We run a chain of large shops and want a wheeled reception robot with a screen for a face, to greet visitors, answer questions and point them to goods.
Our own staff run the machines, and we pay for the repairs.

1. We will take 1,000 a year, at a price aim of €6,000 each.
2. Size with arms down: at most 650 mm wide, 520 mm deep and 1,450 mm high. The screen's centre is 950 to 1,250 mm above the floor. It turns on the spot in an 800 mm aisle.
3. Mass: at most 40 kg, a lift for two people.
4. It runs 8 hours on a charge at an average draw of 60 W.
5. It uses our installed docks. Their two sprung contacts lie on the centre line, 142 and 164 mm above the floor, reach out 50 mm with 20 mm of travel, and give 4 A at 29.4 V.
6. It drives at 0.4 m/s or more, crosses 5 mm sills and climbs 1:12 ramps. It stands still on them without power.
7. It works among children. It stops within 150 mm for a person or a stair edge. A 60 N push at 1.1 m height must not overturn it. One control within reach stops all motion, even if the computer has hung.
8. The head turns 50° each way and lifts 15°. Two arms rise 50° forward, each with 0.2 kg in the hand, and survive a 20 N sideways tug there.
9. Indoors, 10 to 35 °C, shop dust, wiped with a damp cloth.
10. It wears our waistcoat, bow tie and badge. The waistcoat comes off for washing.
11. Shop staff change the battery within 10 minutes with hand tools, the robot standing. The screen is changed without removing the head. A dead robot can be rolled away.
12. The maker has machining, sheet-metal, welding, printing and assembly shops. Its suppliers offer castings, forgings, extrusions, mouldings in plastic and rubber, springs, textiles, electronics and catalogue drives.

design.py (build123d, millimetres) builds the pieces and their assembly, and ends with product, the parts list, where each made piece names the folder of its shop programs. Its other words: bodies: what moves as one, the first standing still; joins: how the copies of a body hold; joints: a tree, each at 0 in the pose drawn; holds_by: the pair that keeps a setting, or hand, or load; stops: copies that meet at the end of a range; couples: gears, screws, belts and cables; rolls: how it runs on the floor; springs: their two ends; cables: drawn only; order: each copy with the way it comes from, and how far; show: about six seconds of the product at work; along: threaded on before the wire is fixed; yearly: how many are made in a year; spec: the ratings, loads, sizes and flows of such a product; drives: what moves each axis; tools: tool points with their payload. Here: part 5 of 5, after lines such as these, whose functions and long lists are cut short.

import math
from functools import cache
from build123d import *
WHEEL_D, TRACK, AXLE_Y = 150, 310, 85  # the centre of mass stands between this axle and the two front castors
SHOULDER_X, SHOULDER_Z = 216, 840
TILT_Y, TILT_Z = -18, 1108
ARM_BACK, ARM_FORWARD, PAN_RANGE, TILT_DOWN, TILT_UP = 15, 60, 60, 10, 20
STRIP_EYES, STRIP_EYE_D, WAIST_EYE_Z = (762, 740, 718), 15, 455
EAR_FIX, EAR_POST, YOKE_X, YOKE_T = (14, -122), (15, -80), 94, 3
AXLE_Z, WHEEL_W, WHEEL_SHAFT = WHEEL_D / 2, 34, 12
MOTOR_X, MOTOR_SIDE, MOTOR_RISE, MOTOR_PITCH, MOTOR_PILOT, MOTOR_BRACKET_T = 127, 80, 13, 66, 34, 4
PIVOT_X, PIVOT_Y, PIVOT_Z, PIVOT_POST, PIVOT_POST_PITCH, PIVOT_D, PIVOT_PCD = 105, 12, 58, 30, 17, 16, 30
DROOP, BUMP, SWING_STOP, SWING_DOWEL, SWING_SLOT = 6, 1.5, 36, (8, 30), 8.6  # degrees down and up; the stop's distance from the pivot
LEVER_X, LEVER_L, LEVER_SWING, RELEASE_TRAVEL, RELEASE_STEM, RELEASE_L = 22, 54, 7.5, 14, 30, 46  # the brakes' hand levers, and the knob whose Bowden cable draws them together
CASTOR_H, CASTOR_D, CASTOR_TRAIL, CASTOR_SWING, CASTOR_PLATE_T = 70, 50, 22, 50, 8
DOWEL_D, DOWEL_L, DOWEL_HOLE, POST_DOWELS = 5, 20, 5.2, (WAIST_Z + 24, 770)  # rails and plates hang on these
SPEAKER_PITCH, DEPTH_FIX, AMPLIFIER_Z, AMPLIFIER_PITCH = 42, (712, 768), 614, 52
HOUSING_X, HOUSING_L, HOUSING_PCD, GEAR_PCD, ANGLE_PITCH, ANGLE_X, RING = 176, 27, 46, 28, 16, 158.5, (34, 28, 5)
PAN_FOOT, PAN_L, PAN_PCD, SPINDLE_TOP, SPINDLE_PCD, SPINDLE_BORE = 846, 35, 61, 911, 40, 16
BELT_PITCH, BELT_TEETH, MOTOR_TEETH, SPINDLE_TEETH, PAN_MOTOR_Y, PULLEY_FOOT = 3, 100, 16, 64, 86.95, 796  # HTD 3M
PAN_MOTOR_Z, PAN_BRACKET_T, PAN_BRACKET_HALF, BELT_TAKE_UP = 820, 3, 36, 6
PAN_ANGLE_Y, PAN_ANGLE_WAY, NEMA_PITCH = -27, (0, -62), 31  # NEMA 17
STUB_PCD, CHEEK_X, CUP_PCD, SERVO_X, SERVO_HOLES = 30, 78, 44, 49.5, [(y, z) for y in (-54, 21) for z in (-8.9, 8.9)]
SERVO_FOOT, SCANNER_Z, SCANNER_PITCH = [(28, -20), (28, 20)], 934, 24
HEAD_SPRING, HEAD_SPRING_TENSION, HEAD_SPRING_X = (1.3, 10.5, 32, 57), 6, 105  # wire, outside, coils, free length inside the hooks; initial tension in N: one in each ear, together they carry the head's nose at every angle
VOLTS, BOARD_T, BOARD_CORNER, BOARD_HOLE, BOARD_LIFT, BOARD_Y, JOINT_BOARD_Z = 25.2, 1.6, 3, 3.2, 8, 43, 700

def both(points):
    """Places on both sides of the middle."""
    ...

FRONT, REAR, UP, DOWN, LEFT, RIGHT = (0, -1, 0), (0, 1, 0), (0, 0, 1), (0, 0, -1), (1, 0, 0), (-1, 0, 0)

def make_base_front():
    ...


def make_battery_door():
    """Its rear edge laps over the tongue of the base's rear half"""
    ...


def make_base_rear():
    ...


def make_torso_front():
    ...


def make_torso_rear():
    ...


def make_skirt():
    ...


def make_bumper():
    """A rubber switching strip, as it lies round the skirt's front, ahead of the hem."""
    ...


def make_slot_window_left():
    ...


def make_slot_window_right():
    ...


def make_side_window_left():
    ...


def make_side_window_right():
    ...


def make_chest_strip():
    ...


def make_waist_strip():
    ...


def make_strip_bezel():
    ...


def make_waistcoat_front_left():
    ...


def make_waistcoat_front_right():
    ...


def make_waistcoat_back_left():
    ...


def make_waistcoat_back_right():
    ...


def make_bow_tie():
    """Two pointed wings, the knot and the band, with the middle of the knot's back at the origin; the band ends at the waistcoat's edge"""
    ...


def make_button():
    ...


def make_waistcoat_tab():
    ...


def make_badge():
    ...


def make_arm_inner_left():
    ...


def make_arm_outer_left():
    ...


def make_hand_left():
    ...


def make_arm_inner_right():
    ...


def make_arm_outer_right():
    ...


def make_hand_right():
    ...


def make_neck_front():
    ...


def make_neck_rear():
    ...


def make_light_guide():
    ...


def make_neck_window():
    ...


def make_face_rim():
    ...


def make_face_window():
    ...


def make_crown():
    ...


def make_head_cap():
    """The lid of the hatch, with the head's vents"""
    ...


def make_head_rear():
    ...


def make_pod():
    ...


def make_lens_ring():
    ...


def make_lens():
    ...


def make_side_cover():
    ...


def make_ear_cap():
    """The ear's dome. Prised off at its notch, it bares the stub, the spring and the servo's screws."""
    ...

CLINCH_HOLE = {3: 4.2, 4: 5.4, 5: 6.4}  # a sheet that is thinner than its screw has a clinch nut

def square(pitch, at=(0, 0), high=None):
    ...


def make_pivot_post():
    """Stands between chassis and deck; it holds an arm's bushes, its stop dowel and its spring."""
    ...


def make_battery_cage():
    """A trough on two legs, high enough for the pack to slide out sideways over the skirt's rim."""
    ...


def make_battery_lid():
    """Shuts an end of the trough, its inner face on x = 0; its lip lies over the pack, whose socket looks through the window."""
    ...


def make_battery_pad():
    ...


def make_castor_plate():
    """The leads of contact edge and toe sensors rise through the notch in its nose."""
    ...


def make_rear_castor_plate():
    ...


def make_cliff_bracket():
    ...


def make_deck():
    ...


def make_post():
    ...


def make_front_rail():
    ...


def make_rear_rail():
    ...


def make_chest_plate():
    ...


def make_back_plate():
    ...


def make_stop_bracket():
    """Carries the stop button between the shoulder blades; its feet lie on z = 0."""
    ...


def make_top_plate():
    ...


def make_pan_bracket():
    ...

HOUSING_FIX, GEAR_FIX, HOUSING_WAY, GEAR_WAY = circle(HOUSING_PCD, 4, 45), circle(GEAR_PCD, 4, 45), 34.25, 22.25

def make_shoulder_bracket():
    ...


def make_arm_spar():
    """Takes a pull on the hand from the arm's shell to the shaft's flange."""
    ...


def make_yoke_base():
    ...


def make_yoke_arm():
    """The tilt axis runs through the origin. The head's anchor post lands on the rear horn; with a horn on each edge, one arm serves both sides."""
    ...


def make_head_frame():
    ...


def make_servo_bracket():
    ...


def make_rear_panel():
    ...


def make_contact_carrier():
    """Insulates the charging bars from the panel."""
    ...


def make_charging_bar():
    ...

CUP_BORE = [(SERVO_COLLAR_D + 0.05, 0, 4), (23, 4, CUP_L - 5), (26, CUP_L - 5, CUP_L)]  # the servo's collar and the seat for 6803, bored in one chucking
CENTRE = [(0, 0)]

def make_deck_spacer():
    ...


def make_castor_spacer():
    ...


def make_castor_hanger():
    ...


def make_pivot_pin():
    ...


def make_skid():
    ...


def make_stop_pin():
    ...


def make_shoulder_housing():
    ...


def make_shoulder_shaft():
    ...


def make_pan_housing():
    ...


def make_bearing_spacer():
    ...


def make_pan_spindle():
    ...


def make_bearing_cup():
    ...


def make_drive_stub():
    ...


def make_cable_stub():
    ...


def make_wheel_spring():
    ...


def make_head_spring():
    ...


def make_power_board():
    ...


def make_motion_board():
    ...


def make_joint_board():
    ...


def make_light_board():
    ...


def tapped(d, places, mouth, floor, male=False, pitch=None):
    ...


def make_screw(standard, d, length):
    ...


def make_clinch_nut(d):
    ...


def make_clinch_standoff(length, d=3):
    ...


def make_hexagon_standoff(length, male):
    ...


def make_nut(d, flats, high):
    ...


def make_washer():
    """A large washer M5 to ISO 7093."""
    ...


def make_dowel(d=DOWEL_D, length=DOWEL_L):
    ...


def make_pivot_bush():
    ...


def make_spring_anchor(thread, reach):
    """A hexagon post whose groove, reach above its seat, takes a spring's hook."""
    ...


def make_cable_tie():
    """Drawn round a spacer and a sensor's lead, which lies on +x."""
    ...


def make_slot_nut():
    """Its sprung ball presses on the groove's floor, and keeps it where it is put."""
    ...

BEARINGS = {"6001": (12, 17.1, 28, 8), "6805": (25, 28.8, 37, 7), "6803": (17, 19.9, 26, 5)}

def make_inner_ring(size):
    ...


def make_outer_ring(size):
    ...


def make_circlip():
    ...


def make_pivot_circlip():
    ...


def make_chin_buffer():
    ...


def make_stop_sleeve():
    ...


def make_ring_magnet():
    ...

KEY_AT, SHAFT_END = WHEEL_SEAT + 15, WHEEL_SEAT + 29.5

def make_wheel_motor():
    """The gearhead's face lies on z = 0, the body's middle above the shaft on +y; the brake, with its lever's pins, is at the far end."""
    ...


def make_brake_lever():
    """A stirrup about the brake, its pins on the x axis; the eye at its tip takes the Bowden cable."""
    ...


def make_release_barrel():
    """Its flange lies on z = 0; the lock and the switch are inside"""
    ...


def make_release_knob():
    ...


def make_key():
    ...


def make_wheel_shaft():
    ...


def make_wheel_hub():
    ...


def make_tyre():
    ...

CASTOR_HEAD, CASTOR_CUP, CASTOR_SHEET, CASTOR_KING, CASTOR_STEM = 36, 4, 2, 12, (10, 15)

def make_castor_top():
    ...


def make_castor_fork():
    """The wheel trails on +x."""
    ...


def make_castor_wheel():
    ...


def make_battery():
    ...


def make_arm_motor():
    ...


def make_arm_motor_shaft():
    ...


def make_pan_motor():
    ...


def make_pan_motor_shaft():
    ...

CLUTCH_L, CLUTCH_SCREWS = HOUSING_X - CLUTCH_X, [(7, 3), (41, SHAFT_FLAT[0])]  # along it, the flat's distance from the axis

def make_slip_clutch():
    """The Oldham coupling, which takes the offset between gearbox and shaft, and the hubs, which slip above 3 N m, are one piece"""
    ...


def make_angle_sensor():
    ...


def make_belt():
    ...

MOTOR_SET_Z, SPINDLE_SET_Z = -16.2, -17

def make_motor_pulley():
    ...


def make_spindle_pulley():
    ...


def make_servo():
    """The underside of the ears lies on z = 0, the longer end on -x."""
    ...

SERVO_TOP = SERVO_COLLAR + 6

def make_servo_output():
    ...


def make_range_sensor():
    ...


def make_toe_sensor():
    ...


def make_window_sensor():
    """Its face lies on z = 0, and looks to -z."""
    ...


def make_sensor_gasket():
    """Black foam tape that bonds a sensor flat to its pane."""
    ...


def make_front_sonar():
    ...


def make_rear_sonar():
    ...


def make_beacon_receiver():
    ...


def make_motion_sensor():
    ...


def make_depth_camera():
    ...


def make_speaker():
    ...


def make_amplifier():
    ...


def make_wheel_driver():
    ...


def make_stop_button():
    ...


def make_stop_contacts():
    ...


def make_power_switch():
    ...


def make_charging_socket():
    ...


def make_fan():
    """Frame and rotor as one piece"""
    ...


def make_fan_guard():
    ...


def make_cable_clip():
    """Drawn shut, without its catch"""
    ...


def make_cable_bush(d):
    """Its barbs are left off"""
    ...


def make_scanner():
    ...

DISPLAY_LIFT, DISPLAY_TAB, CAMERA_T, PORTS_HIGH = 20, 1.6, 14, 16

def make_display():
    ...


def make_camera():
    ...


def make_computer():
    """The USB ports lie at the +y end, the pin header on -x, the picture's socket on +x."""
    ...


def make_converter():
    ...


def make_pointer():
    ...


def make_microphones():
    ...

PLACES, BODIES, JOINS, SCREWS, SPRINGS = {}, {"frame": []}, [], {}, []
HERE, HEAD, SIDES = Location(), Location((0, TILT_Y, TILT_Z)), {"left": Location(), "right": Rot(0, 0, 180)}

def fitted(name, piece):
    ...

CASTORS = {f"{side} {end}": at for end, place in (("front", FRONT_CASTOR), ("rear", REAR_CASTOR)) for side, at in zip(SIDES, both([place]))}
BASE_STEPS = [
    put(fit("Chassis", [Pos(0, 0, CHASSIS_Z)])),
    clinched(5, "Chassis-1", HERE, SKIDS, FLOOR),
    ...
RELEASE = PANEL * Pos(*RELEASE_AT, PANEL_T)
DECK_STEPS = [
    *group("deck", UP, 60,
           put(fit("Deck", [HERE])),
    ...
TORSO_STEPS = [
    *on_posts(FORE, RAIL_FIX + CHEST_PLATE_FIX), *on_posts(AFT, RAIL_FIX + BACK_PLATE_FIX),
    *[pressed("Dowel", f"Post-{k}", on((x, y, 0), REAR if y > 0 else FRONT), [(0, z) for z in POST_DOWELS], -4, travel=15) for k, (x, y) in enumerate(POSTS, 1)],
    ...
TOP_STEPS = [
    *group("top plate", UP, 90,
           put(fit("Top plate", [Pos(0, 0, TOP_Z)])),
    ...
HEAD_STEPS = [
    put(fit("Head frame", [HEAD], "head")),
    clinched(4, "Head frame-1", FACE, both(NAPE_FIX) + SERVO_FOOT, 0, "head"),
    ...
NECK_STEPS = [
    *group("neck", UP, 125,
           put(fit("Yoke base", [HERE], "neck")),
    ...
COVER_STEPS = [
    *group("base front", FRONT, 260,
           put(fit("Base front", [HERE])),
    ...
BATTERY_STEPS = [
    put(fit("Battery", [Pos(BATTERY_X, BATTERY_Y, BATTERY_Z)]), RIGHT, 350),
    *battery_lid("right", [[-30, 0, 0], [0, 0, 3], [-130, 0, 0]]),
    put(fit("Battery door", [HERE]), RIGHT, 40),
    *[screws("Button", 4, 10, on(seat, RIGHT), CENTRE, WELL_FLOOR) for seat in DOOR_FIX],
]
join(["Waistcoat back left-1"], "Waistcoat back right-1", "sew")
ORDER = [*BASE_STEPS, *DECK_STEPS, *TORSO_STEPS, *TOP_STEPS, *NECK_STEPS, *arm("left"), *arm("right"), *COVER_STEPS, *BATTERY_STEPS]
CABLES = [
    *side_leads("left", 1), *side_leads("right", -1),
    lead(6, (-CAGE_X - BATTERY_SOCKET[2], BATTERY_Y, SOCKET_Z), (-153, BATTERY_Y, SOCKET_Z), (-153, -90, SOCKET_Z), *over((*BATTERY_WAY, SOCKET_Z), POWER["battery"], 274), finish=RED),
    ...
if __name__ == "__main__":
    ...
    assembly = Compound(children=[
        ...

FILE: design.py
        *fitted("Wheel motor", make_wheel_motor()),  # Wheel motor
        *fitted("Wheel shaft", make_wheel_shaft()),  # Wheel shaft
        *fitted("Brake lever", make_brake_lever()),  # Brake lever
        *fitted("Pivot post", make_pivot_post()),  # Pivot post
        *fitted("Pivot bush", make_pivot_bush()),  # Pivot bush
        *fitted("Pivot pin", make_pivot_pin()),  # Pivot pin
        *fitted("Pivot circlip", make_pivot_circlip()),  # Pivot circlip
        *fitted("Stop dowel", make_dowel(*SWING_DOWEL)),  # Stop dowel
        *fitted("Wheel spring", make_wheel_spring()),  # Wheel spring
        *fitted("Key", make_key()),  # Key
        *fitted("Wheel hub", make_wheel_hub()),  # Wheel hub
        *fitted("Tyre", make_tyre()),  # Tyre
        *fitted("Washer M5", make_washer()),  # Washer M5
        *fitted("Range sensor", make_range_sensor()),  # Range sensor
        *fitted("Battery cage", make_battery_cage()),  # Battery cage
        *fitted("Clinch nut M4", make_clinch_nut(4)),  # Clinch nut M4
        *fitted("Castor top", make_castor_top()),  # Castor top
        *fitted("Castor fork", make_castor_fork()),  # Castor fork
        *fitted("Castor wheel", make_castor_wheel()),  # Castor wheel
        *fitted("Battery pad", make_battery_pad()),  # Battery pad
        *fitted("Castor spacer", make_castor_spacer()),  # Castor spacer
        *fitted("Castor plate", make_castor_plate()),  # Castor plate
        *fitted("Rear castor plate", make_rear_castor_plate()),  # Rear castor plate
        *fitted("Castor hanger", make_castor_hanger()),  # Castor hanger
        *fitted("Cable tie", make_cable_tie()),  # Cable tie
        *fitted("Toe sensor", make_toe_sensor()),  # Toe sensor
        *fitted("Lock nut M10", make_nut(10, 16, 5)),  # Lock nut M10
        *fitted("Cliff bracket", make_cliff_bracket()),  # Cliff bracket
        *fitted("Clinch nut M3", make_clinch_nut(3)),  # Clinch nut M3
        *fitted("Deck spacer", make_deck_spacer()),  # Deck spacer
        *fitted("Skirt", make_skirt()),  # Skirt
        *fitted("Bumper", make_bumper()),  # Bumper
        *fitted("Skid", make_skid()),  # Skid
        *fitted("Deck", make_deck()),  # Deck
        *fitted("Cable bush 26", make_cable_bush(26)),  # Cable bush 26
        *fitted("Cable bush 16", make_cable_bush(16)),  # Cable bush 16
        *fitted("Clinch standoff M3x12", make_clinch_standoff(12)),  # Clinch standoff M3x12
        *fitted("Dowel", make_dowel()),  # Dowel
        *fitted("Post", make_post()),  # Post
        *fitted("Power board", make_power_board()),  # Power board
        *fitted("Motion board", make_motion_board()),  # Motion board
        *fitted("Wheel driver", make_wheel_driver()),  # Wheel driver
        *fitted("Rear panel", make_rear_panel()),  # Rear panel
        *fitted("Contact carrier", make_contact_carrier()),  # Contact carrier
        *fitted("Nut M3", make_nut(3, 5.5, 2.4)),  # Nut M3
        *fitted("Charging bar", make_charging_bar()),  # Charging bar
        *fitted("Beacon receiver", make_beacon_receiver()),  # Beacon receiver
        *fitted("Stop bracket", make_stop_bracket()),  # Stop bracket
        *fitted("Stop button", make_stop_button()),  # Stop button
        *fitted("Stop contacts", make_stop_contacts()),  # Stop contacts
        *fitted("Power switch", make_power_switch()),  # Power switch
        *fitted("Panel nut M20", make_nut(20, 24, 3)),  # Panel nut M20
        *fitted("Rear sonar", make_rear_sonar()),  # Rear sonar
        *fitted("Charging socket", make_charging_socket()),  # Charging socket
        *fitted("Panel nut M12", make_nut(12, 15, 3)),  # Panel nut M12
        *fitted("Release barrel", make_release_barrel()),  # Release barrel
        *fitted("Release knob", make_release_knob()),  # Release knob
        *fitted("Fan", make_fan()),  # Fan
        *fitted("Fan guard", make_fan_guard()),  # Fan guard
        *fitted("Slot nut", make_slot_nut()),  # Slot nut
        *fitted("Front rail", make_front_rail()),  # Front rail
        *fitted("Motion sensor", make_motion_sensor()),  # Motion sensor
        *fitted("Rear rail", make_rear_rail()),  # Rear rail
        *fitted("Cable clip", make_cable_clip()),  # Cable clip
        *fitted("Chest plate", make_chest_plate()),  # Chest plate
        *fitted("Speaker", make_speaker()),  # Speaker
        *fitted("Depth camera", make_depth_camera()),  # Depth camera
        *fitted("Back plate", make_back_plate()),  # Back plate
        *fitted("Clinch standoff M3x10", make_clinch_standoff(10)),  # Clinch standoff M3x10
        *fitted("Joint board", make_joint_board()),  # Joint board
        *fitted("Amplifier", make_amplifier()),  # Amplifier
        *fitted("Top plate", make_top_plate()),  # Top plate
        *fitted("Stop pin", make_stop_pin()),  # Stop pin
        *fitted("Shoulder bracket", make_shoulder_bracket()),  # Shoulder bracket
        *fitted("Angle sensor", make_angle_sensor()),  # Angle sensor
        *fitted("Arm motor", make_arm_motor()),  # Arm motor
        *fitted("Arm motor shaft", make_arm_motor_shaft()),  # Arm motor shaft
        *fitted("Slip clutch", make_slip_clutch()),  # Slip clutch
        *fitted("Ring magnet", make_ring_magnet()),  # Ring magnet
        *fitted("Shoulder housing", make_shoulder_housing()),  # Shoulder housing
        *fitted("Outer ring 6001", make_outer_ring("6001")),  # Outer ring 6001
        *fitted("Inner ring 6001", make_inner_ring("6001")),  # Inner ring 6001
        *fitted("Pan housing", make_pan_housing()),  # Pan housing
        *fitted("Outer ring 6805", make_outer_ring("6805")),  # Outer ring 6805
        *fitted("Inner ring 6805", make_inner_ring("6805")),  # Inner ring 6805
        *fitted("Bearing spacer", make_bearing_spacer()),  # Bearing spacer
        *fitted("Pan bracket", make_pan_bracket()),  # Pan bracket
        *fitted("Pan motor", make_pan_motor()),  # Pan motor
        *fitted("Pan motor shaft", make_pan_motor_shaft()),  # Pan motor shaft
        *fitted("Motor pulley", make_motor_pulley()),  # Motor pulley
        *fitted("Pillar M3x20", make_hexagon_standoff(20, 6)),  # Pillar M3x20
        *fitted("Head frame", make_head_frame()),  # Head frame
        *fitted("Cable bush 18", make_cable_bush(CUP_BORE[0][0])),  # Cable bush 18
        *fitted("Bearing cup", make_bearing_cup()),  # Bearing cup
        *fitted("Outer ring 6803", make_outer_ring("6803")),  # Outer ring 6803
        *fitted("Inner ring 6803", make_inner_ring("6803")),  # Inner ring 6803
        *fitted("Face rim", make_face_rim()),  # Face rim
        *fitted("Crown", make_crown()),  # Crown
        *fitted("Pointer", make_pointer()),  # Pointer
        *fitted("Pod", make_pod()),  # Pod
        *fitted("Microphones", make_microphones()),  # Microphones
        *fitted("Lens ring", make_lens_ring()),  # Lens ring
        *fitted("Lens", make_lens()),  # Lens
        *fitted("Camera", make_camera()),  # Camera
        *fitted("Display", make_display()),  # Display
        *fitted("Clinch standoff M2.5x10", make_clinch_standoff(10, 2.5)),  # Clinch standoff M2.5x10
        *fitted("Face window", make_face_window()),  # Face window
        *fitted("Servo bracket", make_servo_bracket()),  # Servo bracket
        *fitted("Servo", make_servo()),  # Servo
        *fitted("Servo output", make_servo_output()),  # Servo output
        *fitted("Head rear", make_head_rear()),  # Head rear
        *fitted("Yoke base", make_yoke_base()),  # Yoke base
        *fitted("Scanner", make_scanner()),  # Scanner
        *fitted("Light board", make_light_board()),  # Light board
        *fitted("Pan spindle", make_pan_spindle()),  # Pan spindle
        *fitted("Stop sleeve", make_stop_sleeve()),  # Stop sleeve
        *fitted("Yoke arm", make_yoke_arm()),  # Yoke arm
        *fitted("Drive stub", make_drive_stub()),  # Drive stub
        *fitted("Cable stub", make_cable_stub()),  # Cable stub
        *fitted("Side cover", make_side_cover()),  # Side cover
        *fitted("Ear cap", make_ear_cap()),  # Ear cap
        *fitted("Head anchor", make_spring_anchor(5, HEAD_SPRING_X - CHEEK_X)),  # Head anchor
        *fitted("Yoke anchor", make_spring_anchor(4, HEAD_SPRING_X - YOKE_X)),  # Yoke anchor
        *fitted("Head spring", make_head_spring()),  # Head spring
        *fitted("Neck front", make_neck_front()),  # Neck front
        *fitted("Light guide", make_light_guide()),  # Light guide
        *fitted("Neck window", make_neck_window()),  # Neck window
        *fitted("Chin buffer", make_chin_buffer()),  # Chin buffer
        *fitted("Circlip", make_circlip()),  # Circlip
        *fitted("Spindle pulley", make_spindle_pulley()),  # Spindle pulley
        *fitted("Belt", make_belt()),  # Belt
        *fitted("Computer", make_computer()),  # Computer
        *fitted("Converter", make_converter()),  # Converter
        *fitted("Head cap", make_head_cap()),  # Head cap
        *fitted("Neck rear", make_neck_rear()),  # Neck rear
        *fitted("Battery", make_battery()),  # Battery
        *fitted("Battery lid", make_battery_lid()),  # Battery lid
        *fitted("Battery door", make_battery_door()),  # Battery door
        *fitted("Base front", make_base_front()),  # Base front
        *fitted("Front sonar", make_front_sonar()),  # Front sonar
        *fitted("Slot window left", make_slot_window_left()),  # Slot window left
        *fitted("Slot window right", make_slot_window_right()),  # Slot window right
        *fitted("Sensor gasket", make_sensor_gasket()),  # Sensor gasket
        *fitted("Window sensor", make_window_sensor()),  # Window sensor
        *fitted("Waist strip", make_waist_strip()),  # Waist strip
        *fitted("Torso front", make_torso_front()),  # Torso front
        *fitted("Strip bezel", make_strip_bezel()),  # Strip bezel
        *fitted("Chest strip", make_chest_strip()),  # Chest strip
        *fitted("Base rear", make_base_rear()),  # Base rear
        *fitted("Side window left", make_side_window_left()),  # Side window left
        *fitted("Side window right", make_side_window_right()),  # Side window right
        *fitted("Torso rear", make_torso_rear()),  # Torso rear
        *fitted("Waistcoat back left", make_waistcoat_back_left()),  # Waistcoat back left
        *fitted("Waistcoat back right", make_waistcoat_back_right()),  # Waistcoat back right
        *fitted("Waistcoat front left", make_waistcoat_front_left()),  # Waistcoat front left
        *fitted("Waistcoat front right", make_waistcoat_front_right()),  # Waistcoat front right
        *fitted("Button", make_button()),  # Button
        *fitted("Waistcoat tab", make_waistcoat_tab()),  # Waistcoat tab
        *fitted("Bow tie", make_bow_tie()),  # Bow tie
        *fitted("Badge", make_badge()),  # Badge
        *fitted("Arm inner left", make_arm_inner_left()),  # Arm inner left
        *fitted("Shoulder shaft", make_shoulder_shaft()),  # Shoulder shaft
        *fitted("Arm spar", make_arm_spar()),  # Arm spar
        *fitted("Hand left", make_hand_left()),  # Hand left
        *fitted("Arm outer left", make_arm_outer_left()),  # Arm outer left
        *fitted("Arm inner right", make_arm_inner_right()),  # Arm inner right
        *fitted("Hand right", make_hand_right()),  # Hand right
        *fitted("Arm outer right", make_arm_outer_right()),  # Arm outer right
        *fitted("Button screw M3x12", make_screw("ISO7380", 3, 12)),  # Button screw M3x12
        *fitted("Button screw M3x20", make_screw("ISO7380", 3, 20)),  # Button screw M3x20
        *fitted("Button screw M3x6", make_screw("ISO7380", 3, 6)),  # Button screw M3x6
        *fitted("Button screw M3x8", make_screw("ISO7380", 3, 8)),  # Button screw M3x8
        *fitted("Button screw M4x10", make_screw("ISO7380", 4, 10)),  # Button screw M4x10
        *fitted("Button screw M4x12", make_screw("ISO7380", 4, 12)),  # Button screw M4x12
        *fitted("Button screw M4x8", make_screw("ISO7380", 4, 8)),  # Button screw M4x8
        *fitted("Button screw M5x10", make_screw("ISO7380", 5, 10)),  # Button screw M5x10
        *fitted("Button screw M5x12", make_screw("ISO7380", 5, 12)),  # Button screw M5x12
        *fitted("Button screw M5x8", make_screw("ISO7380", 5, 8)),  # Button screw M5x8
        *fitted("Button screw M2.5x6", make_screw("ISO7380", 2.5, 6)),  # Button screw M2.5x6
        *fitted("Button screw M6x20", make_screw("ISO7380", 6, 20)),  # Button screw M6x20
        *fitted("Button screw M6x16", make_screw("ISO7380", 6, 16)),  # Button screw M6x16
        *fitted("Cap screw M3x10", make_screw("ISO4762", 3, 10)),  # Cap screw M3x10
        *fitted("Cap screw M3x14", make_screw("ISO4762", 3, 14)),  # Cap screw M3x14
        *fitted("Cap screw M4x10", make_screw("ISO4762", 4, 10)),  # Cap screw M4x10
        *fitted("Cap screw M4x8", make_screw("ISO4762", 4, 8)),  # Cap screw M4x8

        *fitted("Cap screw M5x12", make_screw("ISO4762", 5, 12)),  # Cap screw M5x12
        *fitted("Cap screw M5x16", make_screw("ISO4762", 5, 16)),  # Cap screw M5x16
        *fitted("Set screw M3x4", make_screw("ISO4026", 3, 4)),  # Set screw M3x4
        *fitted("Set screw M4x8", make_screw("ISO4026", 4, 8)),  # Set screw M4x8
        *fitted("Tapping screw 3.5x13", make_screw("TAPPING", 3.5, 13)),  # Tapping screw 3.5x13
        *fitted("Tapping screw 3.5x9.5", make_screw("TAPPING", 3.5, 9.5)),  # Tapping screw 3.5x9.5
    ])


def made(name, material, finish, **more):
    return {name: {"folder": name.lower().replace(" ", "_"), "material": material, "finish": finish, **more}}


def bought(name, sold_as, material, finish, grams, threads=(), **more):
    return {name: {"bought": sold_as, "material": material, "finish": finish, "grams": grams, **({"threads": threads} if threads else {}), **more}}


def hinge(name, base, moves, at, axis, **more):
    return {"name": name, "type": "hinge", "on": base, "moves": moves, "at": list(at), "axis": list(axis), **more}


WHITE, BLACK, SMOKED, CLOTH_BLACK = "#f3f1ea plastic", "#0d0d0e plastic", "#16131a plastic", "#191a17 fabric"
PLATE, STRONG_PLATE, SHEET, ALLOY, BAR, SHAFTING = "mild steel S235", "structural steel S355", "galvanised steel DX51D", "aluminium 5052-H32", "aluminium 6061-T6", "steel C45"
ZINC, ALUMINIUM, STEEL = "zinc steel", "aluminium", "steel"
MADE = [
    *[made(name, "ABS", WHITE) for name in ("Base front", "Base rear", "Torso front", "Torso rear", "Face rim", "Head rear", "Head cap", "Side cover", "Ear cap", "Battery door",
                                            "Arm inner left", "Arm inner right", "Arm outer left", "Arm outer right")],
    *[made(name, "ABS", BLACK) for name in ("Skirt", "Neck front", "Neck rear", "Crown", "Pod", "Lens ring", "Contact carrier")],
    *[made(name, "PC", SMOKED) for name in ("Face window", "Chest strip", "Waist strip", "Slot window left", "Slot window right", "Side window left", "Side window right")],
    *[made(name, "acrylic", SMOKED) for name in ("Neck window", "Lens")],
    made("Strip bezel", "ABS", "chrome"), made("Light guide", "PC", "#9aa8ff plastic"), made("Badge", "acrylic", WHITE),
    *[made(f"Hand {side}", "foam", WHITE) for side in SIDES],
    *[made(f"Waistcoat {end} {side}", "fabric", CLOTH_BLACK) for end in ("front", "back") for side in SIDES],
    *[made(name, PLATE, ZINC) for name in ("Chassis", "Motor bracket", "Battery lid", "Pan bracket")],
    *[made(name, STRONG_PLATE, ZINC) for name in ("Shoulder bracket", "Yoke arm")],
    *[made(name, SHEET, ZINC) for name in ("Battery cage", "Cliff bracket", "Stop bracket", "Front rail", "Rear rail", "Chest plate", "Back plate")],
    *[made(name, ALLOY, ALUMINIUM) for name in ("Castor plate", "Rear castor plate", "Deck", "Top plate", "Arm spar", "Yoke base", "Head frame", "Servo bracket")], made("Rear panel", ALLOY, "black paint"),
    *[made(name, BAR, ALUMINIUM) for name in ("Deck spacer", "Castor spacer", "Castor hanger", "Pivot post", "Stop pin", "Shoulder housing", "Pan housing", "Bearing spacer", "Bearing cup")],
    *[made(name, SHAFTING, "blackened steel") for name in ("Shoulder shaft", "Pan spindle", "Drive stub", "Cable stub", "Pivot pin")],
    *[made(name, "spring steel", STEEL) for name in ("Wheel spring", "Head spring")], made("Sensor gasket", "foam", "black rubber"),
    made("Post", "aluminium 6063-T6", ALUMINIUM), made("Skid", "acetal (POM)", BLACK), made("Battery pad", "foam", "black rubber"),
    made("Charging bar", "brass C260", "nickel"),
    *[made(name, "FR4", "green plastic") for name in ("Power board", "Motion board", "Joint board", "Light board")],
]
WHEEL_MOTOR = "brushless DC motor 24 V 60 W 3.8 A 3000 rpm with gearbox 50:1, Hall sensors and spring brake of 0.2 N m (0.2 A to lift) with hand release lever"
ARM_MOTOR = "NEMA 17 stepper motor 1.5 A 0.42 N m with planetary gearbox 20:1, which bears 3 N m steadily and 5 N m briefly"
NECK_MOTOR, TILT_SERVO = "NEMA 17 stepper motor 1.7 A 0.55 N m", "digital servo 66 x 30, 7.4 V, 7.8 N m and 5.5 A at stall, steel gears, 15T spline, with programmable current limit"
WHEEL, CASTOR, STOP = "solid rubber wheel 150 x 34, bore 12 with keyway", "swivel castor, stem or bolt hole 50 x 18, M10 x 15, 40 kg", "emergency stop 22 mm, latching, 2 NC contacts 24 V 6 A"
PULL_KNOB = "twist-lock pull knob M12 with Bowden cable and position switch, 14 travel"


def across(d, z, outside, inside):
    """A tapped hole along x."""
    return [{"male": False, "d": d, "pitch": {3: 0.5, 4: 0.7}[d], "from": [outside, 0, z], "to": [inside, 0, z]}]


BOUGHT = [
    *[{name: {"bought": f"{standard} {name.split()[-1]}"}} for name, (standard, _, _) in SCREWS.items()],
    *[{f"Clinch nut M{d}": {"bought": f"CLINCH M{d}"}} for d in CLINCH_HOLE],
    *[{f"Clinch standoff {size}": {"bought": f"STANDOFF {size}"}} for size in ("M2.5x10", "M3x10", "M3x12")],
    *[{f"{ring} ring {size}": {"bought": f"BEARING {size}"}} for ring in ("Inner", "Outer") for size in BEARINGS],
    {"Nut M3": {"bought": "ISO4032 M3"}, "Lock nut M10": {"bought": "ISO4035 M10"}, "Stop dowel": {"bought": "ISO2338 %dx%d" % SWING_DOWEL}},
    {"Dowel": {"bought": f"ISO2338 {DOWEL_D}x{DOWEL_L}"}, "Chin buffer": {"bought": "FOOT 10x3"}},
    bought("Washer M5", "large washer ISO7093 M5, 15 x 1", STEEL, ZINC, 1.2), bought("Stop sleeve", "rubber sleeve 12 x 16 x 14", "rubber", "black rubber", 1.5),
    bought("Pillar M3x20", "male-female hexagon standoff M3 x 20 + 6", "brass", "brass", 4, tapped(3, CENTRE, 0, -6, True) + tapped(3, CENTRE, DISPLAY_LIFT, DISPLAY_LIFT - 8)),
    *[bought(f"Panel nut M{d}", f"panel nut M{d} x 1", "brass", "nickel", d / 5, tapped(d, CENTRE, 3, 0, pitch=1)) for d in (12, 20)],
    bought("Slot nut", "T-slot nut for profile, slot 5, M5, drop-in with ball, steel", STEEL, ZINC, 2.2, tapped(5, CENTRE, 0.8, -3.7)),
    bought("Circlip", "external circlip DIN 471 25 x 1.2", "spring steel", "blackened steel", 2, flexible=True),
    bought("Pivot circlip", "shaft circlip DIN 471 16 x 1, groove 15.2 x 1.1", "spring steel", "blackened steel", 0.7, flexible=True),
    bought("Pivot bush", "flanged composite bush 16 x 18 x 12, flange 24", "mild steel strip with sintered bronze and PTFE lining", STEEL, 6.3),
    bought("Cable tie", "cable tie 2.5 x 100, nylon, 80 N", "PA6", BLACK, 0.3, flexible=True),
    bought("Head anchor", "anchor post for extension springs M5 x 30, grooved", STEEL, ZINC, 12, tapped(5, CENTRE, 0, -5, True)),
    bought("Yoke anchor", "anchor post for extension springs M4 x 14, grooved", STEEL, ZINC, 4, tapped(4, CENTRE, 0, -4, True)),
    bought("Key", "parallel key DIN 6885 A 4 x 4 x 20", SHAFTING, STEEL, 2.4),
    bought("Bumper", "self-adhesive safety contact edge 8 x 10, 600 long, with 8k2 end resistor", "rubber", "black rubber", 40),
    bought("Wheel motor", WHEEL_MOTOR, "aluminium", "grey paint", 2190, tapped(5, square(MOTOR_PITCH, (0, MOTOR_RISE)), 0, -12)),
    bought("Wheel shaft", WHEEL_MOTOR, STEEL, STEEL, 70, tapped(5, CENTRE, SHAFT_END, SHAFT_END - 14)),
    bought("Brake lever", WHEEL_MOTOR, STEEL, ZINC, 19),
    bought("Release barrel", PULL_KNOB, "brass", "nickel", 28, tapped(12, CENTRE, 0, -RELEASE_L, True, 1)), bought("Release knob", PULL_KNOB, "PA6", BLACK, 12),
    bought("Wheel hub", WHEEL, "aluminium", ALUMINIUM, 330), bought("Tyre", WHEEL, "rubber", "black rubber", 240),
    bought("Castor top", CASTOR, STEEL, ZINC, 37, tapped(CASTOR_STEM[0], CENTRE, 0, CASTOR_STEM[1], True, 1.5)),
    bought("Castor fork", CASTOR, STEEL, ZINC, 57), bought("Castor wheel", CASTOR, "rubber", "black rubber", 32),
    bought("Battery", "lithium-ion battery 25.2 V 24 Ah with protection board, thermistor, 20 A fuse and keyed socket", "PVC", "blue plastic", 3600),
    bought("Arm motor", ARM_MOTOR, STEEL, "black paint", 520, tapped(3, GEAR_FIX, 0, -7)), bought("Arm motor shaft", ARM_MOTOR, STEEL, STEEL, 11),
    bought("Pan motor", NECK_MOTOR, STEEL, "black paint", 380, tapped(3, square(NEMA_PITCH), 0, -4.5)), bought("Pan motor shaft", NECK_MOTOR, STEEL, STEEL, 5),
    bought("Slip clutch", "slip clutch 3 N m with Oldham coupling for 1 mm of offset, bores 8 and 12", STEEL, STEEL, 190, across(4, CLUTCH_SCREWS[0][0], 13, 4) + across(4, CLUTCH_SCREWS[1][0], 14, 6)),
    bought("Motor pulley", "timing pulley HTD 3M, 16 teeth, bore 5", "aluminium", ALUMINIUM, 7, across(3, MOTOR_SET_Z, 6, 2.5)),
    bought("Spindle pulley", "timing pulley HTD 3M, 64 teeth, bore 25", "aluminium", ALUMINIUM, 100, across(4, SPINDLE_SET_Z, 20, 12.5)),
    bought("Belt", "timing belt HTD 300-3M-9", "rubber", "black rubber", 6),
    bought("Servo", TILT_SERVO, "aluminium", BLACK, 162), bought("Servo output", TILT_SERVO, STEEL, STEEL, 3, tapped(4, CENTRE, SERVO_TOP, SERVO_TOP - 7)),
    bought("Angle sensor", "absolute magnetic angle sensor 5 V, off-axis", "PBT-GF30", BLACK, 4), bought("Ring magnet", "ring magnet 34 x 28 x 5, magnetised across", STEEL, "nickel", 11),
    bought("Beacon receiver", "infrared beacon receiver 5 V, M12", "ABS", SMOKED, 4, tapped(12, CENTRE, 0, -16, True, 1)),
    bought("Range sensor", "time-of-flight range sensor 5 V", "ABS", BLACK, 5),
    bought("Toe sensor", "time-of-flight range sensor 5 V, 8 x 8 zones over 60 x 60 degrees, serial output", "ABS", BLACK, 4),
    bought("Window sensor", "time-of-flight range sensor 5 V for use behind a cover", "ABS", BLACK, 2),
    bought("Front sonar", "ultrasonic sensor 5 V, flanged, analogue output", "ABS", BLACK, 12),
    bought("Rear sonar", "ultrasonic sensor 5 V, M20, analogue output", "ABS", BLACK, 14, tapped(20, CENTRE, 0, -22, True, 1)),
    bought("Motion sensor", "passive infrared motion sensor 5 V", "ABS", SMOKED, 12),
    bought("Depth camera", "depth camera 5 V 2 W, USB", "aluminium", SMOKED, 90, tapped(3, [(0, z - STRIP_EYES[1]) for z in DEPTH_FIX], 0, 6)),
    bought("Speaker", "loudspeaker 52 mm 4 ohm 10 W", STEEL, "black paint", 120), bought("Amplifier", "stereo amplifier module 12 V 2 x 10 W", "FR4", "green plastic", 30),
    bought("Wheel driver", "brushless motor driver 24 V 5 A", "aluminium", "black paint", 190),
    bought("Stop button", STOP, "PA6", "red plastic", 35, tapped(22, CENTRE, 0, -14, True, 1)),
    bought("Stop contacts", STOP, "PA6", BLACK, 30, tapped(22, CENTRE, 0, -13, pitch=1)),
    bought("Power switch", "round rocker switch 30 V 16 A", "PA6", BLACK, 9, tapped(20, CENTRE, 0, -18, True, 1)),
    bought("Charging socket", "DC panel socket 5.5 x 2.5, 30 V 5 A", "brass", "nickel", 6, tapped(12, CENTRE, 0, -14, True, 1)),
    bought("Fan", "fan 40 x 10, 12 V 1 W", "PBT-GF30", BLACK, 15), bought("Fan guard", "finger guard for fan 40", "PA6", BLACK, 1.5),
    *[bought(f"Cable bush {d}", f"nylon cable bush for hole {d}", "PA6", BLACK, d / 20) for d in (16, 18, 26)], bought("Cable clip", "self-adhesive cable clamp 12 x 8", "PA6", BLACK, 0.8),
    bought("Scanner", "code scanner module 5 V 1 W", "ABS", BLACK, 20, tapped(3, both([(SCANNER_PITCH / 2, 0)]), 0, -7)),
    bought("Display", "LCD module 8.9 inch, 5 V 3 W", "glass", "#1a1c38 plastic", 260),
    bought("Camera", "camera module 5 V 0.5 W, USB", "ABS", SMOKED, 12),
    bought("Computer", "single-board computer 5 V 6 W with heat sink, terminated RS-485 port and wireless link", "FR4", "green plastic", 85),
    bought("Converter", "step-down converter module, 9 to 36 V in, 5.1 V 5 A out", "FR4", "green plastic", 18),
    bought("Pointer", "steerable laser pointer module 5 V 1 W, class 2", "ABS", BLACK, 90), bought("Microphones", "microphone ring 5 V, USB", "FR4", "green plastic", 14),
    bought("Bow tie", "ready-tied bow tie", "fabric", "#0b0b0b fabric", 18), bought("Button", "four-hole button 15", "ABS", BLACK, 0.4),
    bought("Waistcoat tab", "hook-and-loop tape 20 wide, a pair 40 long", "fabric", CLOTH_BLACK, 0.6),
]
FINGERTIP = (SHOULDER_X + 16, -100, SHOULDER_Z - 500)

product = {
    "name": "Reception robot with screen face",
    "yearly": 1000,
    "pieces": {name: entry for entries in MADE + BOUGHT for name, entry in entries.items()},
    "bodies": BODIES,
    "joins": JOINS,
    "joints": [
        *[hinge(f"{side} swing", "frame", f"{side} swing", at, LEFT, range=[-DROOP, BUMP]) for side, at in zip(SIDES, both([(PIVOT_X, PIVOT_Y, PIVOT_Z)]))],
        *[hinge(f"{side} wheel", f"{side} swing", f"{side} wheel", at, LEFT) for side, at in zip(SIDES, both([(TRACK / 2, AXLE_Y, AXLE_Z)]))],
        *[hinge(f"{side} lever", f"{side} swing", f"{side} lever", at, way, range=[0, LEVER_SWING]) for side, at, way in zip(SIDES, both([(LEVER_X, AXLE_Y, AXLE_Z + MOTOR_RISE)]), (FRONT, REAR))],
        {"name": "release", "type": "slide", "on": "frame", "moves": "release", "at": list(RELEASE.position), "axis": list(REAR), "range": [0, RELEASE_TRAVEL], "holds_by": ["Release barrel-1", "Release knob-1"]},
        *[hinge(f"{castor} swivel", "frame", f"{castor} fork", (x, y, CASTOR_H), UP) for castor, (x, y) in CASTORS.items()],
        *[hinge(f"{castor} roller", f"{castor} fork", f"{castor} roller", (x, y + CASTOR_TRAIL, CASTOR_D / 2), LEFT) for castor, (x, y) in CASTORS.items()],
        hinge("left shoulder", "frame", "left arm", (HOUSING_X, 0, SHOULDER_Z), RIGHT, range=[-ARM_BACK, ARM_FORWARD]),
        hinge("right shoulder", "frame", "right arm", (-HOUSING_X, 0, SHOULDER_Z), RIGHT, range=[-ARM_BACK, ARM_FORWARD]),
        hinge("pan", "frame", "neck", (0, 0, PAN_FOOT), UP, range=[-PAN_RANGE, PAN_RANGE]),  # the stop pins meet 5 degrees further on
        hinge("pan motor", "frame", "pan motor", (0, PAN_MOTOR_Y, PAN_MOTOR_Z), UP),
        hinge("tilt", "neck", "head", (0, TILT_Y, TILT_Z), RIGHT, range=[-TILT_DOWN, TILT_UP]),  # the chin meets its buffers 1 degree further down, the anchor posts the yoke's horns 2 further up
    ],
    "stops": [*[{"joint": f"{side} swing", "at": at, "between": [f"Motor bracket-{k}", f"Stop dowel-{k}"]} for k, side in enumerate(SIDES, 1) for at in (-DROOP, BUMP)],
              *[{"joint": "release", "at": at, "between": ["Release knob-1", "Release barrel-1"]} for at in (0, RELEASE_TRAVEL)]],
    "springs": SPRINGS,
    "couples": [{"follows": "pan motor", "drive": "pan", "between": ["Motor pulley-1", "Spindle pulley-1"], "belt": "Belt-1"},
                {"follows": "right lever", "drive": "release", "ratio": round(math.degrees(0.5 / LEVER_L), 3), "cable": True},
                {"follows": "left lever", "drive": "right lever", "ratio": 1, "cable": True}],
    "rolls": {"along": list(FRONT), "wheels": [["left wheel", "Tyre-1"], ["right wheel", "Tyre-2"], *[[f"{castor} roller", f"Castor wheel-{k}"] for k, castor in enumerate(CASTORS, 1)]]},
    "drives": [
        *[{"joint": f"{side} wheel", "by": [f"Wheel motor-{k}", f"Wheel shaft-{k}"], "rated": 7, "peak": 9, "speed": 320, "brake": True} for k, side in enumerate(SIDES, 1)],  # peak: at the driver's 5 A; speed: the controller's limit, 0.42 m/s
        *[{"joint": f"{side} shoulder", "by": [f"Arm motor-{k}", f"Arm motor shaft-{k}"], "rated": 2.5, "peak": 3, "speed": 40} for k, side in enumerate(SIDES, 1)],  # peak: the clutch slips
        {"joint": "pan", "by": ["Pan motor-1", "Pan motor shaft-1"], "rated": 1.1, "peak": 1.8, "speed": 60},  # peak: at the driver's 1.5 A, through the belt
        {"joint": "tilt", "by": ["Servo-1", "Servo output-1"], "rated": 2.5, "peak": 2.5, "speed": 40},  # a third of stall, at the servo's own limit of 1.8 A; the springs carry the head
    ],
    "tools": [{"on": f"Hand {side}-1", "at": list(at), "payload_kg": 0.2} for side, at in zip(SIDES, both([FINGERTIP]))],
    # Rails:
    #   25.2 V, 15 A: battery, through fuse F1 and the power switch; charged at 29.4 V, 4 A from the dock bars or the socket, each with its sense line
    #   25.2 V drives, 13 A at peak, with a 33 V clamp: through relays K1 and K2 in series, each fed by one of the stop button's opening contacts; fused 7 A to each wheel, 5 A to the joint board
    #     the motion board closes K1 and the small relay K3, lets the rail charge through K3, a resettable 0.2 A fuse and a resistor, then closes K2; it finds a welded contact so, and after a stop it waits for a reset
    #     K3 is fed by K2's stop contact, so that either contact alone leaves the drives dead
    #     a live charging cord, a touch on the contact edge, a break in its lead or the drawn release knob opens all three relays and cuts the brakes' coils, whatever the controller asks
    #   25.2 V logic, 5 A, stays on at a stop; from it 12 V, 3 A and 5 V, 3 A on the power board, 5 V for the neck on the joint board, and, fused 2 A, 5.1 V, 5 A from the converter in the head
    #   7.4 V, 3 A for the servo: a converter on the joint board, from the drives' rail
    # Loads and inputs, each with its plug:
    #   wheel motors, 5 A at peak, with Hall sensors: wheel drivers; "left driver" and "right driver" of the power board (supply) and of the motion board (speed, direction, count)
    #   their spring brakes, 0.2 A each, shut at a stop, at rest and without power: power board, "left brake" and "right brake"; the release knob lifts both by hand, and its switch goes to "release" of the motion board
    #   arm motors and pan motor, each run at 1.5 A: DRV8825 drivers of the joint board; "left arm", "right arm", "pan"; their absolute sensors: "left angle", "right angle", "pan angle"
    #   tilt servo with its own angle sensor: joint board, "servo"; it holds itself to 1.8 A on a steady 7.4 V, and the controller reads its current and backs off from an obstacle
    #   range sensors, sonars, motion sensor, contact edge and the dock's beacon receivers, 5 V: motion board; "slot", "side", "cliff", "sonar", "waist", "bumper" and "beacon"
    #     the toe sensors ("front cliff") send at 19200 baud, each to a pin of its own; the sonars and the other range sensors are analogue, and go through the multiplexer
    #     it reverses only to dock, at 0.15 m/s, which the side and rear cliff sensors allow
    #   tilt sensor, a chip on the motion board: with the map's marks, it holds the robot to 0.15 m/s down a ramp
    #   stop button, power switch, fan (12 V): power board; "stop", "switch", "fan"
    #   converter and computer with display, camera, depth camera, pointer and microphones, 0.6 A at 25.2 V: joint board, "head"; light board and scanner: "neck"; amplifier (12 V) with speakers: "amplifier"
    #   the boards and the computer talk over one RS-485 pair in "motion", "loom" and "head", biased on the motion board and terminated at both ends
    "cables": CABLES,
    "order": ORDER,
    "show": [
        {"move": {"roll": 400}, "seconds": 1.2},
        {"light": True, "move": {"pan": 40, "tilt": 18}, "seconds": 1},
        {"move": {"left shoulder": 55, "pan": 55, "tilt": 0}, "seconds": 1.4},
        {"move": {"left shoulder": 0, "right shoulder": 55, "pan": -30, "tilt": -8}, "seconds": 1.5},
        {"move": {"right shoulder": 0, "pan": 0, "tilt": 0, "roll": 0}, "seconds": 1.4},
    ],
    "spec": {"grams": 32600, "size": [None, None, 1300], "volts": VOLTS, "watts": 60, "run_hours": 8},
}
